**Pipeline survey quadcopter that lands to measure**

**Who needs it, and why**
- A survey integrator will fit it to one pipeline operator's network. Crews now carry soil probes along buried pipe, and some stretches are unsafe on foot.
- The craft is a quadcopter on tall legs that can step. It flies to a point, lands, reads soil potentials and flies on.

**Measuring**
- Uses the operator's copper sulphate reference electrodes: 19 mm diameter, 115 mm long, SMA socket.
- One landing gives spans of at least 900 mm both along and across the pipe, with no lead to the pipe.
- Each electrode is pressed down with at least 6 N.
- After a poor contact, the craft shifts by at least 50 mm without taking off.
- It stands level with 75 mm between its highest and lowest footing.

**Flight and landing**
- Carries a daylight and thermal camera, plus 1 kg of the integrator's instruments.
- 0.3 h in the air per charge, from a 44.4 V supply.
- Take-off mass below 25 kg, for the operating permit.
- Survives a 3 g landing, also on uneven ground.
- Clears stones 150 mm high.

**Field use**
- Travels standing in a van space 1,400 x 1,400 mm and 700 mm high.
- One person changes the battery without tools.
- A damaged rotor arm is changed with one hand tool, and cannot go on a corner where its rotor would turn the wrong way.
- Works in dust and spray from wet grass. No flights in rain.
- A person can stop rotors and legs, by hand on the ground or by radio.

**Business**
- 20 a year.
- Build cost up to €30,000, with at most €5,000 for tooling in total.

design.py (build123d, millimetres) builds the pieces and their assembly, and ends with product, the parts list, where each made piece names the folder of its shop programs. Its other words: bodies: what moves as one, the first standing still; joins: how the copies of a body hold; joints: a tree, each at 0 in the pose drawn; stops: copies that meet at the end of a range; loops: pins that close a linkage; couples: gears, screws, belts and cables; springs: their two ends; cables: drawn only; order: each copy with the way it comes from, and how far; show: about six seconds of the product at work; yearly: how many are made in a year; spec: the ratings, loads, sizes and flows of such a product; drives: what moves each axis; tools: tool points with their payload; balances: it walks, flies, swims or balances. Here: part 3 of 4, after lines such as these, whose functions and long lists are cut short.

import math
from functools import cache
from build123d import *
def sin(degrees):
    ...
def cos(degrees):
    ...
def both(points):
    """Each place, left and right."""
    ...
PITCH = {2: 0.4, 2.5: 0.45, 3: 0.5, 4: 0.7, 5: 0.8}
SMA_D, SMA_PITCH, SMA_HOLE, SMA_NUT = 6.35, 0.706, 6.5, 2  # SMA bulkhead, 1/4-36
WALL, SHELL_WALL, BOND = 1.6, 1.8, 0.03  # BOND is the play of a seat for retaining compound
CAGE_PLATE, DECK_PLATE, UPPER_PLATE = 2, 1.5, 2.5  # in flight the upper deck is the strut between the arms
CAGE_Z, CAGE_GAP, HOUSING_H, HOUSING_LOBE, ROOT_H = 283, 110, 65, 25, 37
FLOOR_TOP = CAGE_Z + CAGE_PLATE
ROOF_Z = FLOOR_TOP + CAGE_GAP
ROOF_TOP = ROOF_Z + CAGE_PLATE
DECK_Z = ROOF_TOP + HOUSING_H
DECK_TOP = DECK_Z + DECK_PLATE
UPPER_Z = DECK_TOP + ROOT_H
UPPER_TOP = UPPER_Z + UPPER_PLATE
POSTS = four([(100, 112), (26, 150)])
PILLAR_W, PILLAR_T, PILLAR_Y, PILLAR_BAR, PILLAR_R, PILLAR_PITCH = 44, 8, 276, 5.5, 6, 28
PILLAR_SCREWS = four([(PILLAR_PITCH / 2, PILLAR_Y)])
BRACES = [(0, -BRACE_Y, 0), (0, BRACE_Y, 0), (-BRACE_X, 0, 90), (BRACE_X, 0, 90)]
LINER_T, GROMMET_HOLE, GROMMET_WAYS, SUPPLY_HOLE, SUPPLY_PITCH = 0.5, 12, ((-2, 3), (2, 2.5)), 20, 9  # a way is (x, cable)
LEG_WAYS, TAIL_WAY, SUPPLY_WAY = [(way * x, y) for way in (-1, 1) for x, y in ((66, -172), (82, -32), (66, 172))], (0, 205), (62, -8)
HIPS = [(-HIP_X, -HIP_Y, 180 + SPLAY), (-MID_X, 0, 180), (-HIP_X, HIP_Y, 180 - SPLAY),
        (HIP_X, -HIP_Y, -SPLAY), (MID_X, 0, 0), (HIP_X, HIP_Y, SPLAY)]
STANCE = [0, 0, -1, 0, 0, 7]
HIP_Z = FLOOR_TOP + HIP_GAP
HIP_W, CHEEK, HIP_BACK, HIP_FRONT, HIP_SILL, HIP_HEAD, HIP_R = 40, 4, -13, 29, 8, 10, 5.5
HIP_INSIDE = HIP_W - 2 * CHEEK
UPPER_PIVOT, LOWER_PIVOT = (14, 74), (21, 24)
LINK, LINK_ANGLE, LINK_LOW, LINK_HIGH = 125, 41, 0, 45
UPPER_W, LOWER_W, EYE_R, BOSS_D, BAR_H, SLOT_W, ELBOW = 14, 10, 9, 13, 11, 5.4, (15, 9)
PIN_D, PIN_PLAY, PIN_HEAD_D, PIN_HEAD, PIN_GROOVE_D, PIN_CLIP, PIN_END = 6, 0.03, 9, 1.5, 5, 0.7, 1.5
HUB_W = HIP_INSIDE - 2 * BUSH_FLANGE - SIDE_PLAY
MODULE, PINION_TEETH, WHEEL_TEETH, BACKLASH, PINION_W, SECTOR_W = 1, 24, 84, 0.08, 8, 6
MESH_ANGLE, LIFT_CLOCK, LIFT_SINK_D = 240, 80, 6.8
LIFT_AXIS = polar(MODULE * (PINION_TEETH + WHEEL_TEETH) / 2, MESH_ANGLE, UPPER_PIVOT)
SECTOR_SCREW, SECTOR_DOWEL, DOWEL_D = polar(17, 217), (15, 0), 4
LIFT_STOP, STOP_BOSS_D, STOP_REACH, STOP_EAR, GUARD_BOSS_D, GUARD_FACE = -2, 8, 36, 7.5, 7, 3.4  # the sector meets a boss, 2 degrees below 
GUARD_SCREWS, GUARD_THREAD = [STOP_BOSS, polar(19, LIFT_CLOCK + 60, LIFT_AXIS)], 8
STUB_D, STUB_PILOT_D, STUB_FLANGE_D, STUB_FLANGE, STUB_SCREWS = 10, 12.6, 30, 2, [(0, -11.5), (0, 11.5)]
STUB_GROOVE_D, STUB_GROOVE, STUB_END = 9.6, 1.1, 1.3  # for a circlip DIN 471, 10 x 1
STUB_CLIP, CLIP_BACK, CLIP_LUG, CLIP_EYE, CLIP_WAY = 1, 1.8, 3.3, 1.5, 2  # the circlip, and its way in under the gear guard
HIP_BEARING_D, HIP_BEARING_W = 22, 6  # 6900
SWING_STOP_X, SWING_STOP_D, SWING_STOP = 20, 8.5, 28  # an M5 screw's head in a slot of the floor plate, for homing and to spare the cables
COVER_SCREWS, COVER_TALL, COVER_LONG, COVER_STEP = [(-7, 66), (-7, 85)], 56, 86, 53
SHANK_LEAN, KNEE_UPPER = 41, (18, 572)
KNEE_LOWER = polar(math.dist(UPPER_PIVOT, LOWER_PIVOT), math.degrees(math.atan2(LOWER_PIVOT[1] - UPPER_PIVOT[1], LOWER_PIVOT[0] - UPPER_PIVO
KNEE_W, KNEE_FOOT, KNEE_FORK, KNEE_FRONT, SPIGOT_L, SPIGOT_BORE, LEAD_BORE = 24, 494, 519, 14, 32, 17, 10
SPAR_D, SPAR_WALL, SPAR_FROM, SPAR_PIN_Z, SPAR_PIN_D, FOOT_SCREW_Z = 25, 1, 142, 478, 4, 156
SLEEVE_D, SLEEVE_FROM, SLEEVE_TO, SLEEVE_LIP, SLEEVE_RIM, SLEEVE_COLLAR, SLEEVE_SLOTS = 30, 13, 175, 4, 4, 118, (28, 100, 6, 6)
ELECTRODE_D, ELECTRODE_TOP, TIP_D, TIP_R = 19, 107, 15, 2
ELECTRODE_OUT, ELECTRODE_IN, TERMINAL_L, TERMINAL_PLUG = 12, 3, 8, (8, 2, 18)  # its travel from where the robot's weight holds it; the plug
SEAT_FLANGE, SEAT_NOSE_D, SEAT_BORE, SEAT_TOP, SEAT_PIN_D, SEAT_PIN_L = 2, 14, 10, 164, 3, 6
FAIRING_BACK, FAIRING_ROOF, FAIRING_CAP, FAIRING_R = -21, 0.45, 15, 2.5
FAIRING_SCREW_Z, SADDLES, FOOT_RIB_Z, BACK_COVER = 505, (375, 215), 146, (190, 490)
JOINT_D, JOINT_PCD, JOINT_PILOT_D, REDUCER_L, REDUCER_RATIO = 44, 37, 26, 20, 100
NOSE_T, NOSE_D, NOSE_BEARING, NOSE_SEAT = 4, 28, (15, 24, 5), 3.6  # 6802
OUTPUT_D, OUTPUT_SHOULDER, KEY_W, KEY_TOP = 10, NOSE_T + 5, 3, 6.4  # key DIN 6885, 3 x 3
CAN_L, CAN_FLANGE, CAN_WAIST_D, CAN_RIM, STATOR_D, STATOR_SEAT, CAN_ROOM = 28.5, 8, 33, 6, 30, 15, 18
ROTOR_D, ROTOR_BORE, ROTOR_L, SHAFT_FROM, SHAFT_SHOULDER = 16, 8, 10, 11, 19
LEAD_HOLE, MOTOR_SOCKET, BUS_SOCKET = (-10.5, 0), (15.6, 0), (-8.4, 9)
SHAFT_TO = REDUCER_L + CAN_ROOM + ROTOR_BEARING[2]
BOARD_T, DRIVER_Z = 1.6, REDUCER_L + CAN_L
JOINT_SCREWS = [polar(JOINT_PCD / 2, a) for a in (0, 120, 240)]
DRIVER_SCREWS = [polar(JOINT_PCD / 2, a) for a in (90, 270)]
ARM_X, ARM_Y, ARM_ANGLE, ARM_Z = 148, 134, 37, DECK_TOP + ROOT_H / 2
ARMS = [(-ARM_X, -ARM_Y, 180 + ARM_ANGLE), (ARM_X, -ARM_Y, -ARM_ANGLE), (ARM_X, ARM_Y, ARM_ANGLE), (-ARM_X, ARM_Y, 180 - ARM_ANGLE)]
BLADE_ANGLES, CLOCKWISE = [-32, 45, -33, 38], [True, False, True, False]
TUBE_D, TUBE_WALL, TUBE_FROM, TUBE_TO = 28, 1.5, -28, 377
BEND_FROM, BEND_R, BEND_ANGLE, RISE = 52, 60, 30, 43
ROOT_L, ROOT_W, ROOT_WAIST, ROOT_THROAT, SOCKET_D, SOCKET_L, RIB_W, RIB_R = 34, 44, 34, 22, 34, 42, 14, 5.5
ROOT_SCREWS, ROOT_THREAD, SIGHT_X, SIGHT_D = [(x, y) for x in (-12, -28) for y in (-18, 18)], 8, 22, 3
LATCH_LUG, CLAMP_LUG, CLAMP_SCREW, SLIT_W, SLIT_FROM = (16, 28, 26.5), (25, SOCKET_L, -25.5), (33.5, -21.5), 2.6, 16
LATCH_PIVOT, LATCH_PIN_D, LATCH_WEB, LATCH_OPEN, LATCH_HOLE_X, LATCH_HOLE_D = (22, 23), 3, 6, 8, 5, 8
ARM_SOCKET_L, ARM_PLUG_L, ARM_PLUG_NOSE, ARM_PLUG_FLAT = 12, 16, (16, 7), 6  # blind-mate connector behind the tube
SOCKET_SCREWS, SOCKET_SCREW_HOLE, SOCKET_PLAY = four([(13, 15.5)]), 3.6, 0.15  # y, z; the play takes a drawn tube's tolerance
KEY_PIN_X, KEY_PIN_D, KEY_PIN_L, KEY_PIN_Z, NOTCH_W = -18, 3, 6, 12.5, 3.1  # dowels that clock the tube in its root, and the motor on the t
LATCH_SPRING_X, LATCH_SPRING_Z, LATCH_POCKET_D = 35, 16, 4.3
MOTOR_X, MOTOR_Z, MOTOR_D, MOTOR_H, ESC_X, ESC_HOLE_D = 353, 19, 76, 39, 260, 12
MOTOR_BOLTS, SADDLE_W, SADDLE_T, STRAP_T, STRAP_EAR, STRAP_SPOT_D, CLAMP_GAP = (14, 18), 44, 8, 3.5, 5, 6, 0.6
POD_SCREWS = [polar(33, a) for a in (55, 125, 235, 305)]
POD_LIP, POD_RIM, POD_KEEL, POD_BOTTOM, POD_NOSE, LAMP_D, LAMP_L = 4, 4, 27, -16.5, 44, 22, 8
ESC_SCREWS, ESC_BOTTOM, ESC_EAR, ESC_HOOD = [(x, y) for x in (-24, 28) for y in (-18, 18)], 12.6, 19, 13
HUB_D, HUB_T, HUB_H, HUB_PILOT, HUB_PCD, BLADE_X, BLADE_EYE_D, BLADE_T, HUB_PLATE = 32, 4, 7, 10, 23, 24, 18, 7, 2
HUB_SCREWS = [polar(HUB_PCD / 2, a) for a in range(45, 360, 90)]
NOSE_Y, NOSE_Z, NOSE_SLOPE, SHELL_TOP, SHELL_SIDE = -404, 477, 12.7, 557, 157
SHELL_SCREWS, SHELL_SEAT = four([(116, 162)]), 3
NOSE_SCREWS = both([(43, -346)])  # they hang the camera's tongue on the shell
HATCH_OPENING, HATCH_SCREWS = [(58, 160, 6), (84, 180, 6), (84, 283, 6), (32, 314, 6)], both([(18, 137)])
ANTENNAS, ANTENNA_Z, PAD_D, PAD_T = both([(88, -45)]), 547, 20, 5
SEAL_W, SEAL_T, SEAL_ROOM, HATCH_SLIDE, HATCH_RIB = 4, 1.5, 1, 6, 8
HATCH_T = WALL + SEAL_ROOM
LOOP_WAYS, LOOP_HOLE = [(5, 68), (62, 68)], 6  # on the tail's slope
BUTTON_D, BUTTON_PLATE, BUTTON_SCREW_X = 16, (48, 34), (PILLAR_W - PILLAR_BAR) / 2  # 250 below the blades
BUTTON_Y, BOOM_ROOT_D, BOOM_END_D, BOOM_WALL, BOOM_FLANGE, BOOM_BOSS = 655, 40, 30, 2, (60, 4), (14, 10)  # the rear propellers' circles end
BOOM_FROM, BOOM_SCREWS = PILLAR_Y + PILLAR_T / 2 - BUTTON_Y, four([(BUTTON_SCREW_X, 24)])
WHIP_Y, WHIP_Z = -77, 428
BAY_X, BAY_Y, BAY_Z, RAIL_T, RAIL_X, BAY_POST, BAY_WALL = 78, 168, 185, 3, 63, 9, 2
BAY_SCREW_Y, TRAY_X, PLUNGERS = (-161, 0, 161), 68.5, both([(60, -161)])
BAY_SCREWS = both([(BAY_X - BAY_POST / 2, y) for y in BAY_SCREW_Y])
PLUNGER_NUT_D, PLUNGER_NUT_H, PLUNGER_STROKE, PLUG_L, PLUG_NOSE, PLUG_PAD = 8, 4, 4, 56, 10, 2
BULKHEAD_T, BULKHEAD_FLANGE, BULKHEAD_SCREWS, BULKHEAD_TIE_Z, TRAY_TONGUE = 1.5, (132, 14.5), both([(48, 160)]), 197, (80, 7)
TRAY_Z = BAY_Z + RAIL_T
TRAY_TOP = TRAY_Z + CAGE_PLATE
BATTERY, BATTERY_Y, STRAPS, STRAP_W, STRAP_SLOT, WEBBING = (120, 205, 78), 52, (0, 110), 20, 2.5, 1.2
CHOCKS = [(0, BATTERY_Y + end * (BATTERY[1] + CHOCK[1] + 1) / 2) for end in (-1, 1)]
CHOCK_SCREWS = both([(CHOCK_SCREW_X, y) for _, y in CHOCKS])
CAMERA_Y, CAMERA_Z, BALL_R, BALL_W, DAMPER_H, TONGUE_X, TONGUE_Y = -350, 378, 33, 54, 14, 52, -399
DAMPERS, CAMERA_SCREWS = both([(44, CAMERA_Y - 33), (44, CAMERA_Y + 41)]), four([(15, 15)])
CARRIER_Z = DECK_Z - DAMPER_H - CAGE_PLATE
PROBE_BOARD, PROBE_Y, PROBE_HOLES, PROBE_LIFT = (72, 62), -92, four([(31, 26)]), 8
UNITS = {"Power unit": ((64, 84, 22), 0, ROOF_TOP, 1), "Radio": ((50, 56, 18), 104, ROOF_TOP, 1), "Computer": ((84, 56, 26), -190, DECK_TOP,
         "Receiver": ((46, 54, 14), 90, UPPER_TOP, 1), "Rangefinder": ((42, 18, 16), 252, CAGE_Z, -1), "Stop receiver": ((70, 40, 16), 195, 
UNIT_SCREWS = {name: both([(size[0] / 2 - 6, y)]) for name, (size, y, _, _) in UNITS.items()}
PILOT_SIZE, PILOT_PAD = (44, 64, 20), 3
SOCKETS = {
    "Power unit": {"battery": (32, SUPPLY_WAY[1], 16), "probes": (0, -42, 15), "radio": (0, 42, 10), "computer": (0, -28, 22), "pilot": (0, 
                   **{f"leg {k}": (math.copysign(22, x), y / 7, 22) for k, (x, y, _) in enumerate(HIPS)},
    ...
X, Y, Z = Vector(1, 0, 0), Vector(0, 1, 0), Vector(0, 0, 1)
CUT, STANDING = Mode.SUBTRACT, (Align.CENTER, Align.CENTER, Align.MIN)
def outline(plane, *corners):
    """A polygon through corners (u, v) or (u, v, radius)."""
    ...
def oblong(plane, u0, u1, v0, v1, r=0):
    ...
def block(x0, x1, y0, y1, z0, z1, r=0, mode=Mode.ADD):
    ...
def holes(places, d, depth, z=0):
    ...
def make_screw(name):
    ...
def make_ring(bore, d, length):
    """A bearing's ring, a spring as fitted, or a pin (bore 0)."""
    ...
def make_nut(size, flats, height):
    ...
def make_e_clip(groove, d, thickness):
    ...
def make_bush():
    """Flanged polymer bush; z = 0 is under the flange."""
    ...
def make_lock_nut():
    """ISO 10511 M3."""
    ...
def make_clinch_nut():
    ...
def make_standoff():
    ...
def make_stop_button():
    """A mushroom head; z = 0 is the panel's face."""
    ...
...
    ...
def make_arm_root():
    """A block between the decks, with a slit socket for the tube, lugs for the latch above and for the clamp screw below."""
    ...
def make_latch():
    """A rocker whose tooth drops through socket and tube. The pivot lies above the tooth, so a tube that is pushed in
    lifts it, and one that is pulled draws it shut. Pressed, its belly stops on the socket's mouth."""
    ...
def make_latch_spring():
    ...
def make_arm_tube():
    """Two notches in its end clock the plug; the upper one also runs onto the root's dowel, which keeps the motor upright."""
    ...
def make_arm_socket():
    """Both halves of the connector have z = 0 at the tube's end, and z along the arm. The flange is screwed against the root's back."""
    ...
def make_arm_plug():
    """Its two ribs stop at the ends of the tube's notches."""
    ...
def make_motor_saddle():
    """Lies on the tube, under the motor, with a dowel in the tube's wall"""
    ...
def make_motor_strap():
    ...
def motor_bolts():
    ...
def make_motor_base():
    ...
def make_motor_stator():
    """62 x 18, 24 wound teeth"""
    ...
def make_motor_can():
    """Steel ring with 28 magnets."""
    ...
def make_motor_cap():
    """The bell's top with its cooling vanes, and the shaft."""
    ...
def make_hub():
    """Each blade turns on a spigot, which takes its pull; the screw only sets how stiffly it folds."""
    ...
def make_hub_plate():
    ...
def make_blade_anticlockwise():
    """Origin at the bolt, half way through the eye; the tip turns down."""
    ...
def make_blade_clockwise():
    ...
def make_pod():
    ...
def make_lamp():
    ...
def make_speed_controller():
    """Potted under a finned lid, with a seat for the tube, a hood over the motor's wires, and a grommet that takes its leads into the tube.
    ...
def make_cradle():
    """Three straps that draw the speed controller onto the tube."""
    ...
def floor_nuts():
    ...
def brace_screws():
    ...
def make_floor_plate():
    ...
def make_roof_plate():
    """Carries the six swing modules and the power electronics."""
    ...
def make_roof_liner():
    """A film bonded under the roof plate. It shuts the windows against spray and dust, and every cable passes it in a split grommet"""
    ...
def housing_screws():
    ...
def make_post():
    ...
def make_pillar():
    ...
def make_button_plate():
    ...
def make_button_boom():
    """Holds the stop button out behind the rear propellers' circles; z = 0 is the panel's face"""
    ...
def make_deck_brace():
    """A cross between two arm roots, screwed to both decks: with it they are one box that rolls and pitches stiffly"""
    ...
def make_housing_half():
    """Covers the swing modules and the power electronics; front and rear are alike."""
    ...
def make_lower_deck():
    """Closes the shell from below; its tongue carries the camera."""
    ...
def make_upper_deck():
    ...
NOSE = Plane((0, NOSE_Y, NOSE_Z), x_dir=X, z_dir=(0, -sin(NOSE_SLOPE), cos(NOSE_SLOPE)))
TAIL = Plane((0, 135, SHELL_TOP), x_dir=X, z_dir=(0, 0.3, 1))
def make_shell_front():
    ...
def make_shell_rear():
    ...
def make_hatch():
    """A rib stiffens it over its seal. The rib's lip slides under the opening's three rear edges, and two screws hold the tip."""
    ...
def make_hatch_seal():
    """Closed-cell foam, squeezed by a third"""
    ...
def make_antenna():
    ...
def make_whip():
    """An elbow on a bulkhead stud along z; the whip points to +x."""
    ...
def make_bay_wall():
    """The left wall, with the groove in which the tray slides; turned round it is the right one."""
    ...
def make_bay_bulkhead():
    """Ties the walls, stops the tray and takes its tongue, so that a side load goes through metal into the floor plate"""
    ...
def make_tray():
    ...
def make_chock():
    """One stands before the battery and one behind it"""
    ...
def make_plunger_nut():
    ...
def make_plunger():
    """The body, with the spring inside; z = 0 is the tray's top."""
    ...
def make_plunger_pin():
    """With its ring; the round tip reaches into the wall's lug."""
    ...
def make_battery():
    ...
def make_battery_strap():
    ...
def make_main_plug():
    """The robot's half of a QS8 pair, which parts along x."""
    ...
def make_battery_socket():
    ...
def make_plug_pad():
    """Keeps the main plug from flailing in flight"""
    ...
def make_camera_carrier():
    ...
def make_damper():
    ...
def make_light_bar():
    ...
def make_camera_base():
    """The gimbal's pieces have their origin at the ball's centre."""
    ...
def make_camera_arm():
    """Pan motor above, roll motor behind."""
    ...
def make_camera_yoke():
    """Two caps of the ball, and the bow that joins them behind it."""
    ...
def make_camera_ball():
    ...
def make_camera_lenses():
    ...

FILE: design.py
def socket_plane(name, key):
    width, length, _ = UNITS[name][0] if name in UNITS else PILOT_SIZE
    x, y, z = SOCKETS[name][key]
    out = X * math.copysign(1, x) if abs(x) == width / 2 else Y * math.copysign(1, y) if abs(y) == length / 2 else Z
    return Plane((x, y, z), x_dir=X if out == Z else Z.cross(out), z_dir=out)


def sockets(name):
    """Shrouds with one corner cut, so that a plug goes in one way only."""
    for key in SOCKETS[name]:
        plane, (u, v) = socket_plane(name, key), (9.5, 5) if key == "battery" else (6.5, 4) if name == "Power unit" else (4.5, 3.4)
        extrude(oblong(plane, -u, u, -v, v), 3, dir=plane.z_dir)
        extrude(outline(plane, (0.8 - u, 0.8 - v), (u - 0.8, 0.8 - v), (u - 0.8, v - 2), (u - 2, v - 0.8), (0.8 - u, v - 0.8)), 3, dir=plane.z_dir, mode=CUT)


def make_unit(name):
    """A bought box of electronics, with two threads underneath"""
    (width, length, height), *_ = UNITS[name]
    with BuildPart() as part:
        block(-width / 2, width / 2, -length / 2, length / 2, 0, height, 3)
        if name == "Rangefinder":
            holes(both([(7, 0)]), 11, 2, height - 2)
        elif name not in ("Power unit", "Stop receiver"):
            with Locations((0, 0, height - 4)), GridLocations(6, 1, int(width / 6) - 2, 1):
                Box(3.5, length - 10, 4, align=STANDING, mode=CUT)
        sockets(name)
        holes(both([(width / 2 - 6, 0)]), 3, 7)
    return part.part


def make_flight_controller():
    width, length, height = PILOT_SIZE
    with BuildPart() as part:
        block(-width / 2, width / 2, -length / 2, length / 2, 0, height / 2, 4)
        block(-19, 19, -19, 19, height / 2, height, 4)
        sockets("Flight controller")
    return part.part


def make_foam_pad():
    width, length, _ = PILOT_SIZE
    with BuildPart() as part:
        block(2 - width / 2, width / 2 - 2, 2 - length / 2, length / 2 - 2, 0, PILOT_PAD, 4)
    return part.part


def make_probe_board():
    width, length = PROBE_BOARD
    with BuildPart() as part:
        block(-width / 2, width / 2, -length / 2, length / 2, 0, BOARD_T)
        holes(PROBE_HOLES, 3.2, BOARD_T)
    return part.part


# ================================================================ Places

def at(point, up=Z, ahead=None):
    return Plane(point, x_dir=ahead, z_dir=up).location


def spot(place, *point):
    return (place * Pos(*point)).position


def way(place, direction):
    return spot(place, *direction) - place.position


def upright(x, z, y=0):
    return Vector(x, y, z)


def slant(angle):
    return Vector(cos(angle), 0, sin(angle))


LEG_NAMES = ["right front", "right middle", "right rear", "left front", "left middle", "left rear"]
ARM_NAMES = ["right front", "left front", "left rear", "right rear"]
REACH = slant(LINK_ANGLE) * LINK

LEGS = [(Location((x, y, HIP_Z), angle + swung), 1 if x < 0 else -1) for (x, y, angle), swung in zip(HIPS, STANCE)]  # the hip, and the side of its cover
UPPERS = [(hip * Pos(upright(*UPPER_PIVOT)) * Rot(0, -LINK_ANGLE, 0), hand) for hip, hand in LEGS]
LOWERS = [hip * Pos(upright(*LOWER_PIVOT)) * Rot(0, -LINK_ANGLE, 0) for hip, _ in LEGS]
SHANKS = [hip * Pos(upright(*UPPER_PIVOT) + REACH) * Rot(0, -SHANK_LEAN, 0) * Pos(-upright(*KNEE_UPPER)) for hip, _ in LEGS]
SWINGS = [hip * Location((0, 0, ROOF_TOP + NOSE_T - HIP_Z), -swung) for (hip, _), swung in zip(LEGS, STANCE)]
LIFTS = [hip * at(upright(*LIFT_AXIS, hand * (HIP_W / 2 + NOSE_T)), Y * hand, slant(LIFT_CLOCK)) for hip, hand in LEGS]
PINIONS = [hip * at(upright(*LIFT_AXIS, hand * (HIP_W / 2 + NOSE_T)), Y * hand, slant(MESH_ANGLE - 180)) for hip, hand in LEGS]
JOINTS, OUTPUTS = SWINGS + LIFTS, [hip * Pos(0, 0, ROOF_TOP + NOSE_T - HIP_Z) for hip, _ in LEGS] + PINIONS
STUBS = [Location((x, y, FLOOR_TOP), angle) for x, y, angle in HIPS]
HIP_PINS = [hip * at(upright(*pivot, hand * HIP_W / 2), Y * hand, -X) for hip, hand in LEGS for pivot in (UPPER_PIVOT, LOWER_PIVOT)]
KNEE_PINS = [shank * at(upright(*pivot, KNEE_W / 2), Y, -X) for shank in SHANKS for pivot in (KNEE_UPPER, KNEE_LOWER)]
BUSHES = [at((x, end * width / 2, 0), Y * end) for x, width in ((0, HUB_W), (LINK, UPPER_W)) for end in (-1, 1)]

ROOTS = [Location((x, y, ARM_Z), angle) for x, y, angle in ARMS]
CONNECTORS = [root * at((TUBE_FROM, 0, 0), X, -Z if turn else Z) for root, turn in zip(ROOTS, CLOCKWISE)]
PODS = [root * Pos(MOTOR_X, 0, RISE) for root in ROOTS]
CONTROLLERS = [root * Pos(ESC_X, 0, RISE) for root in ROOTS]
MOTORS = [pod * Pos(0, 0, MOTOR_Z) for pod in PODS]
BELLS = [Location(motor.position, angle) for motor, angle in zip(MOTORS, BLADE_ANGLES)]
HUBS = [bell * Pos(0, 0, MOTOR_H) for bell in BELLS]
BLADES = [Rot(0, 0, angle) * Pos(BLADE_X, 0, HUB_H + BLADE_T / 2) for angle in (0, 180)]

CAMERA, BUTTON = Pos(0, CAMERA_Y, CAMERA_Z), at((0, BUTTON_Y, FLOOR_TOP + CAGE_GAP / 2), Y, X)
LOOP_ENDS = [TAIL.location * Pos(*place) for place in LOOP_WAYS]
WHIPS = [Rot(0, 0, angle) * at((-SHELL_SIDE, WHIP_Y, WHIP_Z), -X, -Z) for angle in (0, 180)]
PLUG = Location((36, -120, TRAY_TOP + PLUG_PAD), 90)
UNIT_PLACES = {name: at((0, y, z), Z * up, X) for name, (_, y, z, up) in UNITS.items()}
UNIT_PLACES["Flight controller"] = Pos(0, 0, UPPER_TOP + PILOT_PAD)
UNIT_PLATES = {name: {DECK_TOP: DECK_PLATE, UPPER_TOP: UPPER_PLATE}.get(z, CAGE_PLATE) for name, (_, _, z, _) in UNITS.items()}
PROBE_Z = ROOF_Z + PROBE_LIFT

# Every machine screw takes medium thread locker, against the rotors' shaking.
SCREWS = {"Driver screw": "ISO4762 M2x6", "Swing screw": "ISO7380 M3x35", "Lift screw": "ISO10642 M3x35", "Sector screw": "ISO7380 M4x12",
          "Cover screw": "TAPPING 2.9x13", "Foot screw": "ISO7380 M3x10", "Fairing screw": "ISO4762 M3x10", "Back screw": "TAPPING 2.9x9.5",
          "Root screw": "ISO7380 M4x8", "Clamp screw": "ISO4762 M3x14", "Motor screw": "ISO4762 M3x30", "Pod screw": "ISO4762 M2.5x10",
          "Cradle screw": "TAPPING 2.2x16", "Hub screw": "ISO7380 M3x10", "Blade screw": "ISO7380 M4x12", "Post screw": "ISO7380 M4x10",
          "Pillar screw": "ISO7380 M3x8", "Housing screw": "TAPPING 2.9x9.5", "Bay screw": "TAPPING 2.9x13", "Shell screw": "ISO4762 M3x8",
          "Hatch screw": "TAPPING 2.9x9.5", "Carrier screw": "ISO7380 M3x6", "Unit screw": "ISO7380 M3x8", "Board screw": "ISO7380 M3x6",
          "Stub screw": "ISO7380 M3x6", "Nose screw": "TAPPING 2.9x9.5", "Cap screw": "ISO4762 M4x25", "Swing stop": "ISO4762 M5x8",
          "Guard screw": "ISO7380 M3x12", "Socket screw": "ISO4762 M3x40", "Brace screw": "ISO7380 M4x8", "Bulkhead screw": "ISO7380 M3x6",
          "Chock screw": "TAPPING 2.9x13", "Button screw": "TAPPING 2.9x9.5", "Boom screw": "ISO4762 M2.5x8"}


def copies(shape, places):
    return [place * shape for place in places]


def screws(name, places):
    return copies(make_screw(SCREWS[name]), places)


def on(frames, places):
    """The same places in each of the frames."""
    return [frame * place for frame in frames for place in places]


def heads(points, z, up=Z):
    return [at((x, y, z), up) for x, y in points]


if __name__ == "__main__":
    hips = [hip for hip, _ in LEGS]
    rights, lefts = [[hip for hip, hand in LEGS if hand == wanted] for wanted in (1, -1)]
    uppers = [link for link, _ in UPPERS]
    clockwise, anticlockwise = [[hub for hub, turn in zip(HUBS, CLOCKWISE) if turn == wanted] for wanted in (True, False)]
    half_turns = [Rot(0, 0, 0), Rot(0, 0, 180)]
    clamps = [Pos(x, 0, 0) for x in (-MOTOR_BOLTS[0], MOTOR_BOLTS[0])]
    assembly = Compound(children=[
        Pos(0, 0, ROOF_Z) * make_roof_plate(),  # Roof plate-1
        Pos(0, 0, CAGE_Z) * make_floor_plate(),  # Floor plate-1
        Pos(0, 0, ROOF_Z - LINER_T) * make_roof_liner(),  # Roof liner-1
        *copies(make_grommet(GROMMET_HOLE, LINER_T, GROMMET_WAYS), [Pos(*place, ROOF_Z) for place in (*LEG_WAYS, TAIL_WAY)]),  # Grommet
        Location((*SUPPLY_WAY, ROOF_Z), 90) * make_grommet(SUPPLY_HOLE, LINER_T, ((-SUPPLY_PITCH / 2, 5.5), (SUPPLY_PITCH / 2, 5.5))),  # Supply grommet-1
        *copies(make_pillar(), on(half_turns, [Pos(0, -PILLAR_Y, FLOOR_TOP)])),  # Pillar
        *screws("Pillar screw", heads(PILLAR_SCREWS, ROOF_TOP) + heads(PILLAR_SCREWS, CAGE_Z, -Z)),  # Pillar screw
        *copies(make_post(), heads(POSTS, FLOOR_TOP)),  # Post
        *copies(make_standoff(), heads(POSTS, ROOF_TOP)),  # Standoff
        *screws("Post screw", heads(POSTS, DECK_TOP) + heads(POSTS, CAGE_Z, -Z)),  # Post screw
        *copies(make_housing_half(), on(half_turns, [Pos(0, 0, ROOF_TOP)])),  # Housing half
        *screws("Housing screw", heads(housing_screws(), ROOF_Z, -Z)),  # Housing screw
        *copies(make_whip(), WHIPS),  # Whip antenna
        *copies(make_nut(SMA_D, 8, SMA_NUT), on(WHIPS, [Pos(0, 0, -WALL - SMA_NUT)])),  # Whip nut
        Pos(0, 0, DECK_Z) * make_lower_deck(),  # Lower deck-1
        Pos(0, 0, UPPER_Z) * make_upper_deck(),  # Upper deck-1
        *copies(make_deck_brace(), [Location((x, y, ARM_Z), angle) for x, y, angle in BRACES]),  # Deck brace
        *screws("Brace screw", heads(brace_screws(), UPPER_TOP) + heads(brace_screws(), DECK_Z, -Z)),  # Brace screw
        *copies(make_clinch_nut(), heads(SHELL_SCREWS, UPPER_Z, -Z) + heads(floor_nuts(), FLOOR_TOP)),  # Clinch nut
        Pos() * make_shell_front(),  # Shell front-1
        Pos() * make_shell_rear(),  # Shell rear-1
        *screws("Shell screw", heads(SHELL_SCREWS, UPPER_TOP + SHELL_SEAT)),  # Shell screw
        *screws("Nose screw", heads(NOSE_SCREWS, DECK_Z, -Z)),  # Nose screw
        NOSE.location * make_hatch(),  # Hatch-1
        NOSE.location * Pos(0, 0, SEAL_ROOM - SEAL_T) * make_hatch_seal(),  # Hatch seal-1
        *screws("Hatch screw", on([NOSE.location], heads(HATCH_SCREWS, HATCH_T))),  # Hatch screw
        *copies(make_grommet(LOOP_HOLE, SHELL_WALL, ((0, 3),)), LOOP_ENDS),  # Loop grommet
        *copies(make_antenna(), heads(ANTENNAS, ANTENNA_Z)),  # Satellite antenna
        *copies(make_nut(SMA_D, 8, SMA_NUT), heads(ANTENNAS, ANTENNA_Z - PAD_T - SMA_NUT)),  # Antenna nut
        BUTTON * make_stop_button(),  # Stop button-1
        BUTTON * Pos(0, 0, -CAGE_PLATE - 2.5) * make_nut(BUTTON_D, 19, 2.5),  # Button nut-1
        BUTTON * Pos(0, 0, -CAGE_PLATE) * make_button_plate(),  # Button plate-1
        *screws("Button screw", on([BUTTON], heads(both([(BUTTON_SCREW_X, 0)]), 0))),  # Button screw
        BUTTON * make_button_boom(),  # Button boom-1
        *screws("Boom screw", on([BUTTON], heads(BOOM_SCREWS, BOOM_FROM + BOOM_FLANGE[1]))),  # Boom screw

        *copies(make_bay_wall(), half_turns),  # Bay wall
        at((0, BAY_Y + BULKHEAD_T, BAY_Z), -Y, X) * make_bay_bulkhead(),  # Bay bulkhead-1
        *screws("Bay screw", heads(BAY_SCREWS, FLOOR_TOP) + [at((way * (BAY_X - BAY_POST / 2), BAY_Y + BULKHEAD_T, BULKHEAD_TIE_Z), Y) for way in (-1, 1)]),  # Bay screw
        *screws("Bulkhead screw", heads(BULKHEAD_SCREWS, CAGE_Z - BULKHEAD_T, -Z)),  # Bulkhead screw
        Pos(0, 0, TRAY_Z) * make_tray(),  # Tray-1
        *copies(make_plunger_nut(), heads(PLUNGERS, TRAY_TOP)),  # Plunger nut
        *copies(make_plunger(), heads(PLUNGERS, TRAY_TOP)),  # Plunger
        *copies(make_plunger_pin(), heads(PLUNGERS, TRAY_TOP)),  # Plunger pin
        *copies(make_chock(), [Pos(*place, TRAY_TOP) for place in CHOCKS]),  # Chock
        *screws("Chock screw", heads(CHOCK_SCREWS, TRAY_Z, -Z)),  # Chock screw
        Pos(0, BATTERY_Y, TRAY_TOP) * make_battery(),  # Battery-1
        *copies(make_battery_strap(), [Pos(0, y, TRAY_TOP) for y in STRAPS]),  # Battery strap
        PLUG * make_plug_pad(),  # Plug pad-1
        PLUG * make_main_plug(),  # Main plug-1
        PLUG * make_battery_socket(),  # Battery socket-1

        UNIT_PLACES["Power unit"] * make_unit("Power unit"),  # Power unit-1
        UNIT_PLACES["Radio"] * make_unit("Radio"),  # Radio-1
        UNIT_PLACES["Computer"] * make_unit("Computer"),  # Computer-1
        UNIT_PLACES["Receiver"] * make_unit("Receiver"),  # Receiver-1
        UNIT_PLACES["Rangefinder"] * make_unit("Rangefinder"),  # Rangefinder-1
        UNIT_PLACES["Stop receiver"] * make_unit("Stop receiver"),  # Stop receiver-1
        *screws("Unit screw", [at((x, y, z - up * UNIT_PLATES[name]), Z * -up) for name, (_, _, z, up) in UNITS.items() for x, y in UNIT_SCREWS[name]]),  # Unit screw

        Pos(0, 0, UPPER_TOP) * make_foam_pad(),  # Foam pad-1
        UNIT_PLACES["Flight controller"] * make_flight_controller(),  # Flight controller-1
        *copies(make_ring(3, 4.2, PROBE_LIFT), on([Pos(0, PROBE_Y)], heads(PROBE_HOLES, ROOF_Z))),  # Board standoff
        Pos(0, PROBE_Y, PROBE_Z) * make_probe_board(),  # Probe board-1
        *screws("Board screw", on([Pos(0, PROBE_Y)], heads(PROBE_HOLES, PROBE_Z + BOARD_T))),  # Board screw

        Pos(0, TONGUE_Y + 4, DECK_Z) * make_light_bar(),  # Light bar-1
        *copies(make_damper(), heads(DAMPERS, DECK_Z - DAMPER_H)),  # Damper
        *copies(make_lock_nut(), heads(DAMPERS, DECK_TOP)),  # Damper nut
        Pos(0, CAMERA_Y, CARRIER_Z) * make_camera_carrier(),  # Camera carrier-1
        *screws("Carrier screw", heads(DAMPERS, CARRIER_Z, -Z) + on([Pos(0, CAMERA_Y)], heads(CAMERA_SCREWS, CARRIER_Z + CAGE_PLATE))),  # Carrier screw
        CAMERA * make_camera_base(),  # Camera base-1
        CAMERA * make_camera_arm(),  # Camera arm-1
        CAMERA * make_camera_yoke(),  # Camera yoke-1
        CAMERA * make_camera_ball(),  # Camera ball-1
        CAMERA * make_camera_lenses(),  # Camera lenses-1

        *copies(make_arm_root(), ROOTS),  # Arm root
        *screws("Root screw", on(ROOTS, heads(ROOT_SCREWS, UPPER_TOP - ARM_Z) + heads(ROOT_SCREWS, DECK_Z - ARM_Z, -Z))),  # Root screw
        *screws("Clamp screw", on(ROOTS, [at(upright(*CLAMP_SCREW, -RIB_W / 2), -Y)])),  # Clamp screw
        *copies(make_latch(), ROOTS),  # Latch
        *copies(make_ring(0, LATCH_PIN_D, RIB_W), on(ROOTS, [at(upright(*LATCH_PIVOT, -RIB_W / 2), Y)])),  # Latch pin
        *copies(make_latch_spring(), on(ROOTS, [Pos(LATCH_SPRING_X, 0, LATCH_SPRING_Z)])),  # Latch spring
        *copies(make_arm_tube(), ROOTS),  # Arm tube
        *copies(make_ring(0, KEY_PIN_D, KEY_PIN_L), on(ROOTS, [Pos(KEY_PIN_X, 0, KEY_PIN_Z)]) + on(on(PODS, clamps), [Pos(0, 0, KEY_PIN_Z)])),  # Key pin
        *copies(make_arm_socket(), CONNECTORS),  # Arm socket
        *screws("Socket screw", on(ROOTS, [at((0, y, z), X) for y, z in SOCKET_SCREWS])),  # Socket screw
        *copies(make_arm_plug(), CONNECTORS),  # Arm plug
        *copies(make_speed_controller(), CONTROLLERS),  # Speed controller
        *copies(make_cradle(), CONTROLLERS),  # Cradle
        *screws("Cradle screw", on(CONTROLLERS, heads(ESC_SCREWS, ESC_EAR))),  # Cradle screw
        *copies(make_motor_saddle(), on(PODS, clamps)),  # Motor saddle
        *copies(make_motor_strap(), on(PODS, clamps)),  # Motor strap
        *screws("Motor screw", on(PODS, heads(motor_bolts(), -CLAMP_GAP / 2 - STRAP_EAR, -Z))),  # Motor screw
        *copies(make_pod(), PODS),  # Pod
        *screws("Pod screw", on(PODS, heads(POD_SCREWS, MOTOR_Z - POD_LIP, -Z))),  # Pod screw
        *copies(make_lamp(), on(PODS, [at((POD_NOSE - LAMP_L, 0, 0), X)])),  # Lamp
        *copies(make_motor_base(), MOTORS),  # Motor base
        *copies(make_motor_stator(), MOTORS),  # Motor stator
        *copies(make_ring(8.04, 19, 6), on(MOTORS, [Pos(0, 0, 2.5), Pos(0, 0, 23)])),  # Motor bearing
        *copies(make_motor_can(), BELLS),  # Motor can
        *copies(make_motor_cap(), BELLS),  # Motor cap
        *copies(make_hub(), HUBS),  # Hub
        *screws("Hub screw", on(HUBS, heads(HUB_SCREWS, HUB_T))),  # Hub screw
        *copies(make_blade_clockwise(), on(clockwise, BLADES)),  # Blade clockwise
        *copies(make_blade_anticlockwise(), on(anticlockwise, BLADES)),  # Blade anticlockwise
        *copies(make_hub_plate(), on(HUBS, [Pos(0, 0, HUB_H + BLADE_T)])),  # Hub plate
        *screws("Blade screw", on(HUBS, heads(both([(BLADE_X, 0)]), HUB_H + BLADE_T + HUB_PLATE))),  # Blade screw

        *copies(make_reducer_case(), JOINTS),  # Reducer case
        *copies(make_reducer_output(), OUTPUTS),  # Reducer output
        *copies(make_wave_generator(), JOINTS),  # Wave generator
        *copies(make_joint_nose(), JOINTS),  # Joint nose
        *copies(make_ring(NOSE_BEARING[0], 17.9, NOSE_BEARING[2]), on(JOINTS, [Pos(0, 0, -NOSE_SEAT - NOSE_BEARING[2])])),  # Nose bearing inner ring
        *copies(make_ring(17.9, *NOSE_BEARING[1:]), on(JOINTS, [Pos(0, 0, -NOSE_SEAT - NOSE_BEARING[2])])),  # Nose bearing outer ring
        *copies(make_joint_housing(), on(JOINTS, [Pos(0, 0, REDUCER_L)])),  # Joint housing
        *copies(make_joint_stator(), on(JOINTS, [Pos(0, 0, REDUCER_L + STATOR_SEAT - ROTOR_L)])),  # Joint stator
        *copies(make_ring(ROTOR_BORE, ROTOR_D, ROTOR_L), on(JOINTS, [Pos(0, 0, REDUCER_L + STATOR_SEAT - ROTOR_L)])),  # Joint rotor
        *copies(make_rotor_shaft(), JOINTS),  # Rotor shaft
        *copies(make_ring(5, 6.9, 5), on(JOINTS, [Pos(0, 0, REDUCER_L + CAN_ROOM)])),  # Rotor bearing inner ring
        *copies(make_ring(6.9, 11, 5), on(JOINTS, [Pos(0, 0, REDUCER_L + CAN_ROOM)])),  # Rotor bearing outer ring
        *copies(make_ring(0, 6, 2.5), on(JOINTS, [Pos(0, 0, SHAFT_TO)])),  # Encoder magnet
        *copies(make_ring(3, 3.95, 6), on(JOINTS, [Pos(*LEAD_HOLE, REDUCER_L + CAN_ROOM)])),  # Motor lead bush
        *copies(make_driver_board(), on(JOINTS, [Pos(0, 0, DRIVER_Z)])),  # Driver board
        *screws("Driver screw", on(JOINTS, heads(DRIVER_SCREWS, DRIVER_Z + BOARD_T))),  # Driver screw
        *screws("Swing screw", on(SWINGS, heads(JOINT_SCREWS, -NOSE_T - CAGE_PLATE, -Z))),  # Swing screw
        *screws("Lift screw", on(LIFTS, heads(JOINT_SCREWS, -NOSE_T - CHEEK, -Z))),  # Lift screw

        *copies(make_hip_right(), rights),  # Hip right
        *copies(make_hip_left(), lefts),  # Hip left
        *copies(make_hip_cover_right(), rights),  # Hip cover right
        *copies(make_hip_cover_left(), lefts),  # Hip cover left
        *screws("Cover screw", [hip * at(upright(x, z, hand * HIP_INSIDE / 2), Y * -hand) for hip, hand in LEGS for x, z in COVER_SCREWS]),  # Cover screw
        *copies(make_gear_guard_right(), rights),  # Gear guard right
        *copies(make_gear_guard_left(), lefts),  # Gear guard left
        *screws("Guard screw", [hip * at(upright(x, z, hand * (GUARD_FACE - WALL)), Y * -hand) for hip, hand in LEGS for x, z in GUARD_SCREWS]),  # Guard screw
        *copies(make_hip_cap(), hips),  # Hip cap
        *screws("Cap screw", on(hips, [at(place, -X) for place in cap_screws(HIP_BACK)])),  # Cap screw
        *copies(make_ring(STUB_D, 13.8, HIP_BEARING_W), hips),  # Hip bearing inner ring
        *copies(make_ring(13.8, HIP_BEARING_D, HIP_BEARING_W), hips),  # Hip bearing outer ring
        *copies(make_hip_stub(), STUBS),  # Hip stub
        *screws("Stub screw", on(STUBS, heads(STUB_SCREWS, -CAGE_PLATE - STUB_FLANGE, -Z))),  # Stub screw
        *copies(make_stub_clip(), [hip * Location((0, 0, HIP_BEARING_W + (STUB_GROOVE - STUB_CLIP) / 2), -90 * hand) for hip, hand in LEGS]),  # Stub clip
        *screws("Swing stop", on(hips, heads([(SWING_STOP_X, 0)], 0, -Z))),  # Swing stop
        *copies(make_pinion(), on(PINIONS, [Pos(0, 0, -OUTPUT_SHOULDER - PINION_W)])),  # Pinion
        *copies(make_e_clip(8, 16, 1), on(PINIONS, [Pos(0, 0, -OUTPUT_SHOULDER - PINION_W - 1.02)])),  # Pinion clip
        *copies(make_upper_link(), uppers),  # Upper link
        *copies(make_sector(), [link * at((0, hand * (UPPER_W + SECTOR_W) / 2 + SECTOR_W / 2, 0), -Y, X) for link, hand in UPPERS]),  # Sector
        *copies(make_ring(0, DOWEL_D, UPPER_W + SECTOR_W), [link * at(upright(*SECTOR_DOWEL, -hand * UPPER_W / 2), Y * hand) for link, hand in UPPERS]),  # Sector dowel
        *screws("Sector screw", [link * at(upright(*SECTOR_SCREW, hand * (UPPER_W / 2 + SECTOR_W)), Y * hand) for link, hand in UPPERS]),  # Sector screw
        *copies(make_lower_link(), LOWERS),  # Lower link
        *copies(make_bush(), on(uppers + LOWERS, BUSHES)),  # Bush
        *copies(make_hip_pin(), HIP_PINS),  # Hip pin
        *copies(make_knee_pin(), KNEE_PINS),  # Knee pin
        *copies(make_e_clip(PIN_GROOVE_D, 11, PIN_CLIP), on(HIP_PINS, [Pos(0, 0, -HIP_W - 0.82)]) + on(KNEE_PINS, [Pos(0, 0, -KNEE_W - 0.82)])),  # Pin clip
        *copies(make_knee(), SHANKS),  # Knee
        *copies(make_ring(8, LEAD_BORE - 0.05, KNEE_FORK - KNEE_FOOT), on(SHANKS, [Pos(0, 0, KNEE_FOOT)])),  # Knee lead bush
        *copies(make_ring(13.5, SPIGOT_BORE - 0.05, 8), on(SHANKS, [Pos(0, 0, KNEE_FOOT - SPIGOT_L)])),  # Spigot lead bush
        *copies(make_spar(), SHANKS),  # Spar
        *copies(make_ring(2.4, SPAR_PIN_D + 0.04, SPAR_D + 1), on(SHANKS, [at((0, -SPAR_D / 2 - 0.5, SPAR_PIN_Z), Y)])),  # Spar pin
        *copies(make_spring_seat(), SHANKS),  # Spring seat
        *copies(make_ring(1.8, SEAT_PIN_D + 0.04, SEAT_PIN_L), on(SHANKS, [at((SPAR_D / 2 - 0.1, 0, FOOT_SCREW_Z), -X)])),  # Seat pin
        *copies(make_foot_spring(), on(SHANKS, [Pos(0, 0, ELECTRODE_TOP)])),  # Foot spring
        *copies(make_electrode(), SHANKS),  # Electrode
        *copies(make_electrode_tip(), SHANKS),  # Electrode tip
        *copies(make_electrode_plug(), on(SHANKS, [Pos(0, 0, ELECTRODE_TOP)])),  # Electrode plug
        *copies(make_sleeve(), SHANKS),  # Sleeve
        *screws("Foot screw", on(SHANKS, [at((0.5 - SLEEVE_D / 2, 0, FOOT_SCREW_Z), -X)])),  # Foot screw
        *copies(make_upper_fairing(), on(SHANKS, [Rot(0, SHANK_LEAN, 0)])),  # Upper fairing
        *copies(make_lower_fairing(), SHANKS),  # Lower fairing
        *copies(make_back_cover(), SHANKS),  # Back cover
        *screws("Fairing screw", on(SHANKS, [at((KNEE_FRONT + 3, 0, FAIRING_SCREW_Z), X)])),  # Fairing screw
        *screws("Back screw", on(SHANKS, [at((FAIRING_BACK, y, z), -X) for y, z in fairing_screws()])),  # Back screw
    ])


# ================================================================ The product

def named(name, k=0, count=1):
    """The k-th set of count copies."""
    return [f"{name}-{k * count + i + 1}" for i in range(count)]


def one(name, k=0):
    return f"{name}-{k + 1}"


def handed(name, k):
    hand = LEGS[k][1]
    return one(f"{name} {'right' if hand > 0 else 'left'}", [h for _, h in LEGS[:k]].count(hand))


def blades(k):
    return named("Blade clockwise" if CLOCKWISE[k] else "Blade anticlockwise", CLOCKWISE[:k].count(CLOCKWISE[k]), 2)


def made(name, material, finish, **more):
    return {name: {"folder": name.lower().replace(" ", "_"), "material": material, "finish": finish, **more}}


def bought(name, what, finish=None, material=None, grams=None, **more):
    given = {"bought": what, "finish": finish, "material": material, "grams": grams, **more}
    return {name: {key: value for key, value in given.items() if value}}


def threads(size, places, z0, z1, male=False, pitch=None):
    return [{"male": male, "d": size, "pitch": pitch or PITCH[size], "from": [x, y, z0], "to": [x, y, z1]} for x, y in places]


def put(what, direction=None, travel=0, **more):
    step = {"put": [what] if isinstance(what, str) else what, **more}
    return step if direction is None else {**step, "from": direction, "travel": travel}


def group(name, steps, direction=None, travel=0, **more):
    return [{"group": name, "steps": steps}, put("@" + name, direction, travel, **more)]


def hinge(name, on_body, moves, place, axis, limits=None, **more):
    return {"name": name, "type": "hinge", "on": on_body, "moves": moves, "at": place.position, "axis": way(place, axis), **({"range": limits} if limits else {}), **more}


def cable(d, colour, *corners):
    """Straight runs between corners (body, point), joined by bends of 3.3 diameters."""
    runs = [(b - a).normalized() for (_, a), (_, b) in zip(corners, corners[1:])]
    through = [[*corners[0], runs[0]]]
    for (body, corner), before, after in zip(corners[1:], runs, runs[1:]):
        tangent = max(3.3 * d * math.tan(math.radians(before.get_angle(after)) / 2), 1)
        through += [[body, corner - before * tangent, before], [body, corner + after * tangent, after]]
    return {"d": d, "finish": f"{colour} rubber", "through": through + [[*corners[-1], runs[-1]]]}


def via(*points, body="frame", place=Pos()):
    return [(body, spot(place, *point)) for point in points]


def leaving(name, key, straight=14, aside=0):
    """A cable's first two corners, from a unit's socket."""
    return via((aside, 0, 0), (aside, 0, straight), place=UNIT_PLACES[name] * socket_plane(name, key).location)


def entering(name, key, straight=14, aside=0):
    return leaving(name, key, straight, aside)[::-1]


ALLOY, STRONG_ALLOY, STAINLESS, GEAR_STEEL = "aluminium 6061-T6", "aluminium 7075-T6", "stainless steel 303", "alloy steel 42CrMo4"
BLACK, SILVER, ORANGE, CARBON = "#1c1d20 anodised aluminium", "aluminium", "#f07a1a plastic", "#26272b anodised aluminium"
REDUCER = "strain wave reducer size 11, 100:1, 5 N m, with output bearing and seal"
JOINT_MOTOR = "frameless brushless motor 30 x 10, 48 V 50 W, 0.08 N m"
MOTOR = "outrunner motor 6218, 175 rpm/V, 48 V 2000 W"
GIMBAL = "daylight and thermal camera in a gimbal with a brushless motor on each of three axes, 12 V 6 W"
ELECTRODE = "copper sulphate reference electrode 19 x 115, with SMA socket"
PLUNGER = "ring-pull index plunger M6 x 0.75, sprung, stroke 4"

pieces = (
    made("Roof plate", STRONG_ALLOY, CARBON) | made("Floor plate", STRONG_ALLOY, CARBON) | made("Lower deck", STRONG_ALLOY, CARBON)
    | made("Upper deck", STRONG_ALLOY, CARBON) | made("Tray", STRONG_ALLOY, BLACK) | made("Camera carrier", STRONG_ALLOY, BLACK)
    | made("Pillar", ALLOY, SILVER) | made("Post", ALLOY, SILVER)
    | made("Housing half", "ASA", "#8d9299 plastic") | made("Shell front", "PETG", ORANGE) | made("Shell rear", "PETG", ORANGE)
    | made("Hatch", "ASA", "white plastic") | made("Bay wall", "ASA", "#45474c plastic") | made("Foam pad", "foam", "black foam")
    | made("Probe board", "FR4", "green plastic") | made("Driver board", "FR4", "green plastic")
    | made("Arm root", ALLOY, BLACK) | made("Latch", ALLOY, BLACK) | made("Latch spring", "stainless steel 304", "stainless steel")
    | made("Arm tube", ALLOY, CARBON) | made("Cradle", "PA12", "#26272b plastic") | made("Motor saddle", ALLOY, BLACK)
    | made("Motor strap", ALLOY, BLACK) | made("Pod", "PA12", "#f7a00c plastic") | made("Hub", STRONG_ALLOY, BLACK) | made("Hub plate", STRONG_ALLOY, BLACK)
    | made("Joint housing", ALLOY, SILVER) | made("Rotor shaft", STAINLESS, "stainless steel")
    | made("Hip right", STRONG_ALLOY, SILVER) | made("Hip left", STRONG_ALLOY, SILVER) | made("Hip stub", STRONG_ALLOY, BLACK)
    | made("Hip cover right", "PA12", "#2b2d31 plastic") | made("Hip cover left", "PA12", "#2b2d31 plastic")
    | made("Pinion", GEAR_STEEL, "blackened steel") | made("Sector", GEAR_STEEL, "blackened steel")
    | made("Upper link", ALLOY, SILVER) | made("Lower link", ALLOY, SILVER) | made("Knee", ALLOY, SILVER)
    | made("Hip pin", STAINLESS, "stainless steel") | made("Knee pin", STAINLESS, "stainless steel")
    | made("Spar", ALLOY, SILVER) | made("Spring seat", "acetal (POM)", "white plastic") | made("Foot spring", "stainless steel 304", "stainless steel")
    | made("Sleeve", "PA12", "#e4e8e2 plastic") | made("Upper fairing", "ASA", ORANGE) | made("Lower fairing", "PA12", "#34375c plastic")
    | made("Back cover", "ASA", "#b9bec4 plastic")
    | made("Joint nose", ALLOY, SILVER) | made("Hip cap", STRONG_ALLOY, SILVER) | made("Deck brace", ALLOY, SILVER)
    | made("Gear guard right", "PA12", "#2b2d31 plastic") | made("Gear guard left", "PA12", "#2b2d31 plastic")
    | made("Bay bulkhead", "aluminium 5052-H32", BLACK) | made("Chock", "PA12", "#26272b plastic") | made("Button plate", STRONG_ALLOY, BLACK) | made("Button boom", "PA12", "#26272b plastic")
    | made("Roof liner", "PET", "black plastic") | made("Hatch seal", "foam", "black foam")
    | {name: {"bought": what, "finish": "stainless steel"} for name, what in SCREWS.items()}
    | {name: {"bought": "SMA bulkhead nut 1/4-36", "finish": "brass", "material": "brass C360", "grams": 0.4, "threads": threads(SMA_D, [(0, 0)], 0, SMA_NUT, False, SMA_PITCH)}
       for name in ("Whip nut", "Antenna nut")}
    | bought("Damper nut", "ISO10511 M3") | bought("Key pin", "ISO2338 3x6")
    | bought("Clinch nut", "CLINCH M3") | bought("Board standoff", "STANDOFF M3x8")  # hardened stainless, to clinch in 7075
    | bought("Plunger nut", "self-clinching hexagon nut M6 x 0.75", "stainless steel", "stainless steel 420", 2.2, threads=threads(6, [(0, 0)], 0.1 - CAGE_PLATE, PLUNGER_NUT_H, False, 0.75))
    | bought("Stop button", "latching mushroom stop button M16, IP65, 48 V 2 A", "#c0281e plastic", "PA6", 18, threads=threads(BUTTON_D, [(0, 0)], 0, -12, True, 1))
    | bought("Button nut", "panel nut M16 x 1", SILVER, ALLOY, 0.8, threads=threads(BUTTON_D, [(0, 0)], 0, 2.5, False, 1))
    | bought("Grommet", "split grommet for a 12 hole, ways 3 and 2.5", "black rubber", "rubber EPDM", 0.8)
    | bought("Supply grommet", "split grommet for a 20 hole, two ways 5.5", "black rubber", "rubber EPDM", 1.6)
    | bought("Loop grommet", "grommet for a 6 hole, way 3", "black rubber", "rubber EPDM", 0.3)
    | bought("Latch pin", "ISO2338 3x14") | bought("Sector dowel", "ISO2338 4x20") | bought("Pinion clip", "DIN6799 8") | bought("Pin clip", "DIN6799 5")
    | bought("Stub clip", "circlip DIN 471, 10 x 1", "stainless steel", "stainless spring steel 301", 0.4, flexible=True)
    | bought("Rotor bearing inner ring", "BEARING 685") | bought("Rotor bearing outer ring", "BEARING 685") | bought("Encoder magnet", "MAGNET 6x2.5")
    | bought("Hip bearing inner ring", "BEARING 6900") | bought("Hip bearing outer ring", "BEARING 6900")
    | bought("Nose bearing inner ring", "BEARING 6802") | bought("Nose bearing outer ring", "BEARING 6802")
    | bought("Seat pin", "spring pin ISO 8752, 3 x 6", "stainless steel", "stainless spring steel 301", 0.2)
    | bought("Spar pin", "spring pin ISO 8752, 4 x 26", "stainless steel", "stainless spring steel 301", 1.5)
    | bought("Motor lead bush", "nylon cable bush 3 x 4 x 6", "white plastic", "PA6", 0.1) | bought("Knee lead bush", "nylon cable bush 8 x 10 x 25", "white plastic", "PA6", 0.8)
    | bought("Spigot lead bush", "nylon cable bush 13.5 x 17 x 8", "white plastic", "PA6", 0.8)
    | bought("Bush", "flanged polymer bush 6 x 8 x 6", "#55585c plastic", "PA6-GF30", 0.3)
    | bought("Standoff", "hexagon standoff M4 x 65, male and female", SILVER, ALLOY, 7.4, threads=threads(4, [(0, 0)], 0, -8, True) + threads(4, [(0, 0)], HOUSING_H, HOUSING_H - 10))
    | bought("Reducer case", REDUCER, "steel", "steel C45", 72) | bought("Reducer output", REDUCER, "steel", GEAR_STEEL, 32)
    | bought("Wave generator", REDUCER, "steel", "bearing steel 100Cr6", 14)
    | bought("Joint stator", JOINT_MOTOR, "copper", "electrical steel M270-35A", 32) | bought("Joint rotor", JOINT_MOTOR, "nickel", "steel C45", 11)
    | bought("Motor base", MOTOR, BLACK, ALLOY, 48, threads=threads(3, motor_bolts(), 0, 7) + threads(2.5, POD_SCREWS, 0, 7))
    | bought("Motor stator", MOTOR, "copper", "electrical steel M270-35A", 175) | bought("Motor bearing", MOTOR, "steel", "bearing steel 100Cr6", 7)
    | bought("Motor can", MOTOR, "#c9ced6 aluminium", "steel C45", 85)
    | bought("Motor cap", MOTOR, BLACK, ALLOY, 48, threads=threads(3, HUB_SCREWS, MOTOR_H, MOTOR_H - 7))
    | bought("Blade clockwise", "folding propeller blade 24 x 8, clockwise", "#75787f plastic", "PA6-GF30", 37)
    | bought("Blade anticlockwise", "folding propeller blade 24 x 8, anticlockwise", "#75787f plastic", "PA6-GF30", 37)
    | bought("Speed controller", "potted speed controller 12S 60 A", BLACK, ALLOY, 95)
    | bought("Arm socket", "keyed blind-mate connector socket with flange, two 60 A and two signal terminals", "black plastic", "PA6", 13,
             threads=threads(3, [(z, y) for y, z in SOCKET_SCREWS], -ROOT_L - TUBE_FROM, -ARM_SOCKET_L))
    | bought("Arm plug", "keyed blind-mate connector plug, two 60 A and two signal terminals", "black plastic", "PA6", 9)
    | bought("Lamp", "navigation lamp, LED 12 V 1 W", "#f6e9ee plastic", "PC", 6)
    | bought("Light bar", "self-adhesive LED light bar 12 V 2 W", "#e8ebf0 plastic", "PC", 6)
    | bought("Electrode", ELECTRODE, "#d9590f plastic", "PC", 34, threads=threads(SMA_D, [(0, 0)], ELECTRODE_TOP + TERMINAL_L, ELECTRODE_TOP + 1, True, SMA_PITCH))
    | bought("Electrode tip", ELECTRODE, "#46d6ae plastic", "ceramic", 4)
    | bought("Electrode plug", "SMA cable plug with knurled nut", "brass", "brass C360", 3, threads=threads(SMA_D, [(0, 0)], TERMINAL_PLUG[1], TERMINAL_L, False, SMA_PITCH))
    | bought("Camera base", GIMBAL, BLACK, ALLOY, 50, threads=threads(3, CAMERA_SCREWS, CARRIER_Z - CAMERA_Z, CARRIER_Z - CAMERA_Z - 7))
    | bought("Camera arm", GIMBAL, "#33353a paint", ALLOY, 45) | bought("Camera yoke", GIMBAL, "#33353a paint", ALLOY, 15)
    | bought("Camera ball", GIMBAL, "#33353a paint", ALLOY, 85) | bought("Camera lenses", GIMBAL, "#0d0d14 plastic", "glass", 8)
    | bought("Damper", "vibration mount 11 x 14, M3 male and female", SILVER, ALLOY, 3, threads=threads(3, [(0, 0)], DAMPER_H, DAMPER_H + 6, True) + threads(3, [(0, 0)], 0, 6))
    | bought("Satellite antenna", "helical GNSS antenna on an SMA bulkhead", "black plastic", "ASA", 18, threads=threads(SMA_D, [(0, 0)], 0, -10, True, SMA_PITCH))
    | bought("Whip antenna", "elbow whip antenna 2.4 GHz on an SMA bulkhead", "black plastic", "ASA", 10, threads=threads(SMA_D, [(0, 0)], 0, -7, True, SMA_PITCH))
    | bought("Plunger", PLUNGER, "stainless steel", STAINLESS, 4, threads=threads(6, [(0, 0)], PLUNGER_NUT_H, -CAGE_PLATE, True, 0.75))
    | bought("Plunger pin", PLUNGER, "stainless steel", STAINLESS, 2)
    | bought("Battery", "lithium-ion battery 12S 44.4 V 20 Ah, with protection and thermistor", "#17181a plastic", "PC", 3400)
    | bought("Battery strap", "hook-and-loop strap 20 x 550", "black fabric", "fabric", 9, flexible=True)
    | bought("Plug pad", "self-adhesive hook-and-loop pad 19 x 26", "black plastic", "PA6", 0.5)
    | bought("Main plug", "anti-spark plug QS8-S, 110 A and 300 A peak, with gold-plated terminals", "#f2cf1d plastic", "PA6", 16)
    | bought("Battery socket", "anti-spark socket QS8-S, 110 A and 300 A peak, with gold-plated terminals", "#f2cf1d plastic", "PA6", 16)
    | bought("Flight controller", "flight controller, two inertial units and barometer, 5 V 3 W", "#26272b plastic", "ABS", 60)
    | {name: {"bought": what, "finish": BLACK, "material": ALLOY, "grams": grams, "threads": threads(3, both([(UNITS[name][0][0] / 2 - 6, 0)]), 0, 7)} for name, what, grams in (
        ("Power unit", "power distribution unit 12S 200 A, with main switch, current sensor, fuses and 5 and 12 V regulators", 130),
        ("Radio", "data and video radio 12 V 5 W", 60), ("Computer", "mission computer and logger 12 V 10 W", 110),
        ("Receiver", "two-antenna RTK satellite receiver with compass, 5 V 1 W", 35), ("Rangefinder", "laser rangefinder 5 V 0.5 W", 12),
        ("Stop receiver", "radio emergency stop receiver with safety relay and built-in antenna, 9 to 60 V 1 W", 45))})

bodies, joins, joints, stops, loops, couples, drives, springs, cables = {"frame": []}, [], [], [], [], [], [], [], []


def add_module(m, name, carrier, output, driven):
    """Enters module m, whose case rides on carrier and whose shaft turns the body driven on the joint output; gives the steps that build it."""
    place, rotor = JOINTS[m], f"{name} rotor"
    shaft, wave, magnet, inner, outer = (one(part, m) for part in ("Rotor shaft", "Wave generator", "Encoder magnet", "Rotor bearing inner ring", "Rotor bearing outer ring"))
    housing, stator, magnets, case, flexspline = (one(part, m) for part in ("Joint housing", "Joint stator", "Joint rotor", "Reducer case", "Reducer output"))
    nose, journal, race = (one(part, m) for part in ("Joint nose", "Nose bearing inner ring", "Nose bearing outer ring"))
    bodies[driven] += [flexspline, journal]
    bodies[carrier] += [housing, stator, case, outer, nose, race, one("Motor lead bush", m), one("Driver board", m), *named("Driver screw", m, 2)]
    bodies[rotor] = [shaft, wave, magnet, inner, magnets]
    joins.extend([[stator, housing, "glue"], [magnets, shaft, "glue"], [magnet, shaft, "glue"], [wave, shaft, "press"], [inner, shaft, "press"], [outer, housing, "glue"],
                  [one("Motor lead bush", m), housing, "glue"], [race, nose, "glue"], [journal, flexspline, "glue"]])
    joints.append(hinge(rotor, carrier, rotor, place * Pos(0, 0, SHAFT_TO - 2), Z))
    couples.append({"follows": rotor, "drive": output, "ratio": -REDUCER_RATIO, "between": [wave, flexspline], "unit": True})
    top = DRIVER_Z + BOARD_T  # the motor's crimped leads are threaded through bush and board, then clicked into their plug
    cables.append(cable(2, "black", *via((*LEAD_HOLE, REDUCER_L + CAN_ROOM - 0.5), (*LEAD_HOLE, top + 8.5), (*MOTOR_SOCKET, top + 5.5), body=carrier, place=place)))
    rear = way(place, Z)
    # Both press fits are made on the bare shaft, backed by its collar; the brittle magnet is bonded after them.
    spindle = [put(shaft), put(magnets, -rear, 30), put(wave, -rear, 12), put([inner, outer], rear, 10), put(magnet, rear, 10)]
    return [put(housing), put(one("Motor lead bush", m), rear, 15), put(stator, -rear, 30), *group(f"{name} spindle", spindle, -rear, 45), put([case, flexspline], -rear, 20),
            *group(f"{name} nose", [put(nose), put([journal, race], -rear, 10)], -rear, 25), put(one("Driver board", m), rear, 10), put(named("Driver screw", m, 2), rear, 12)]
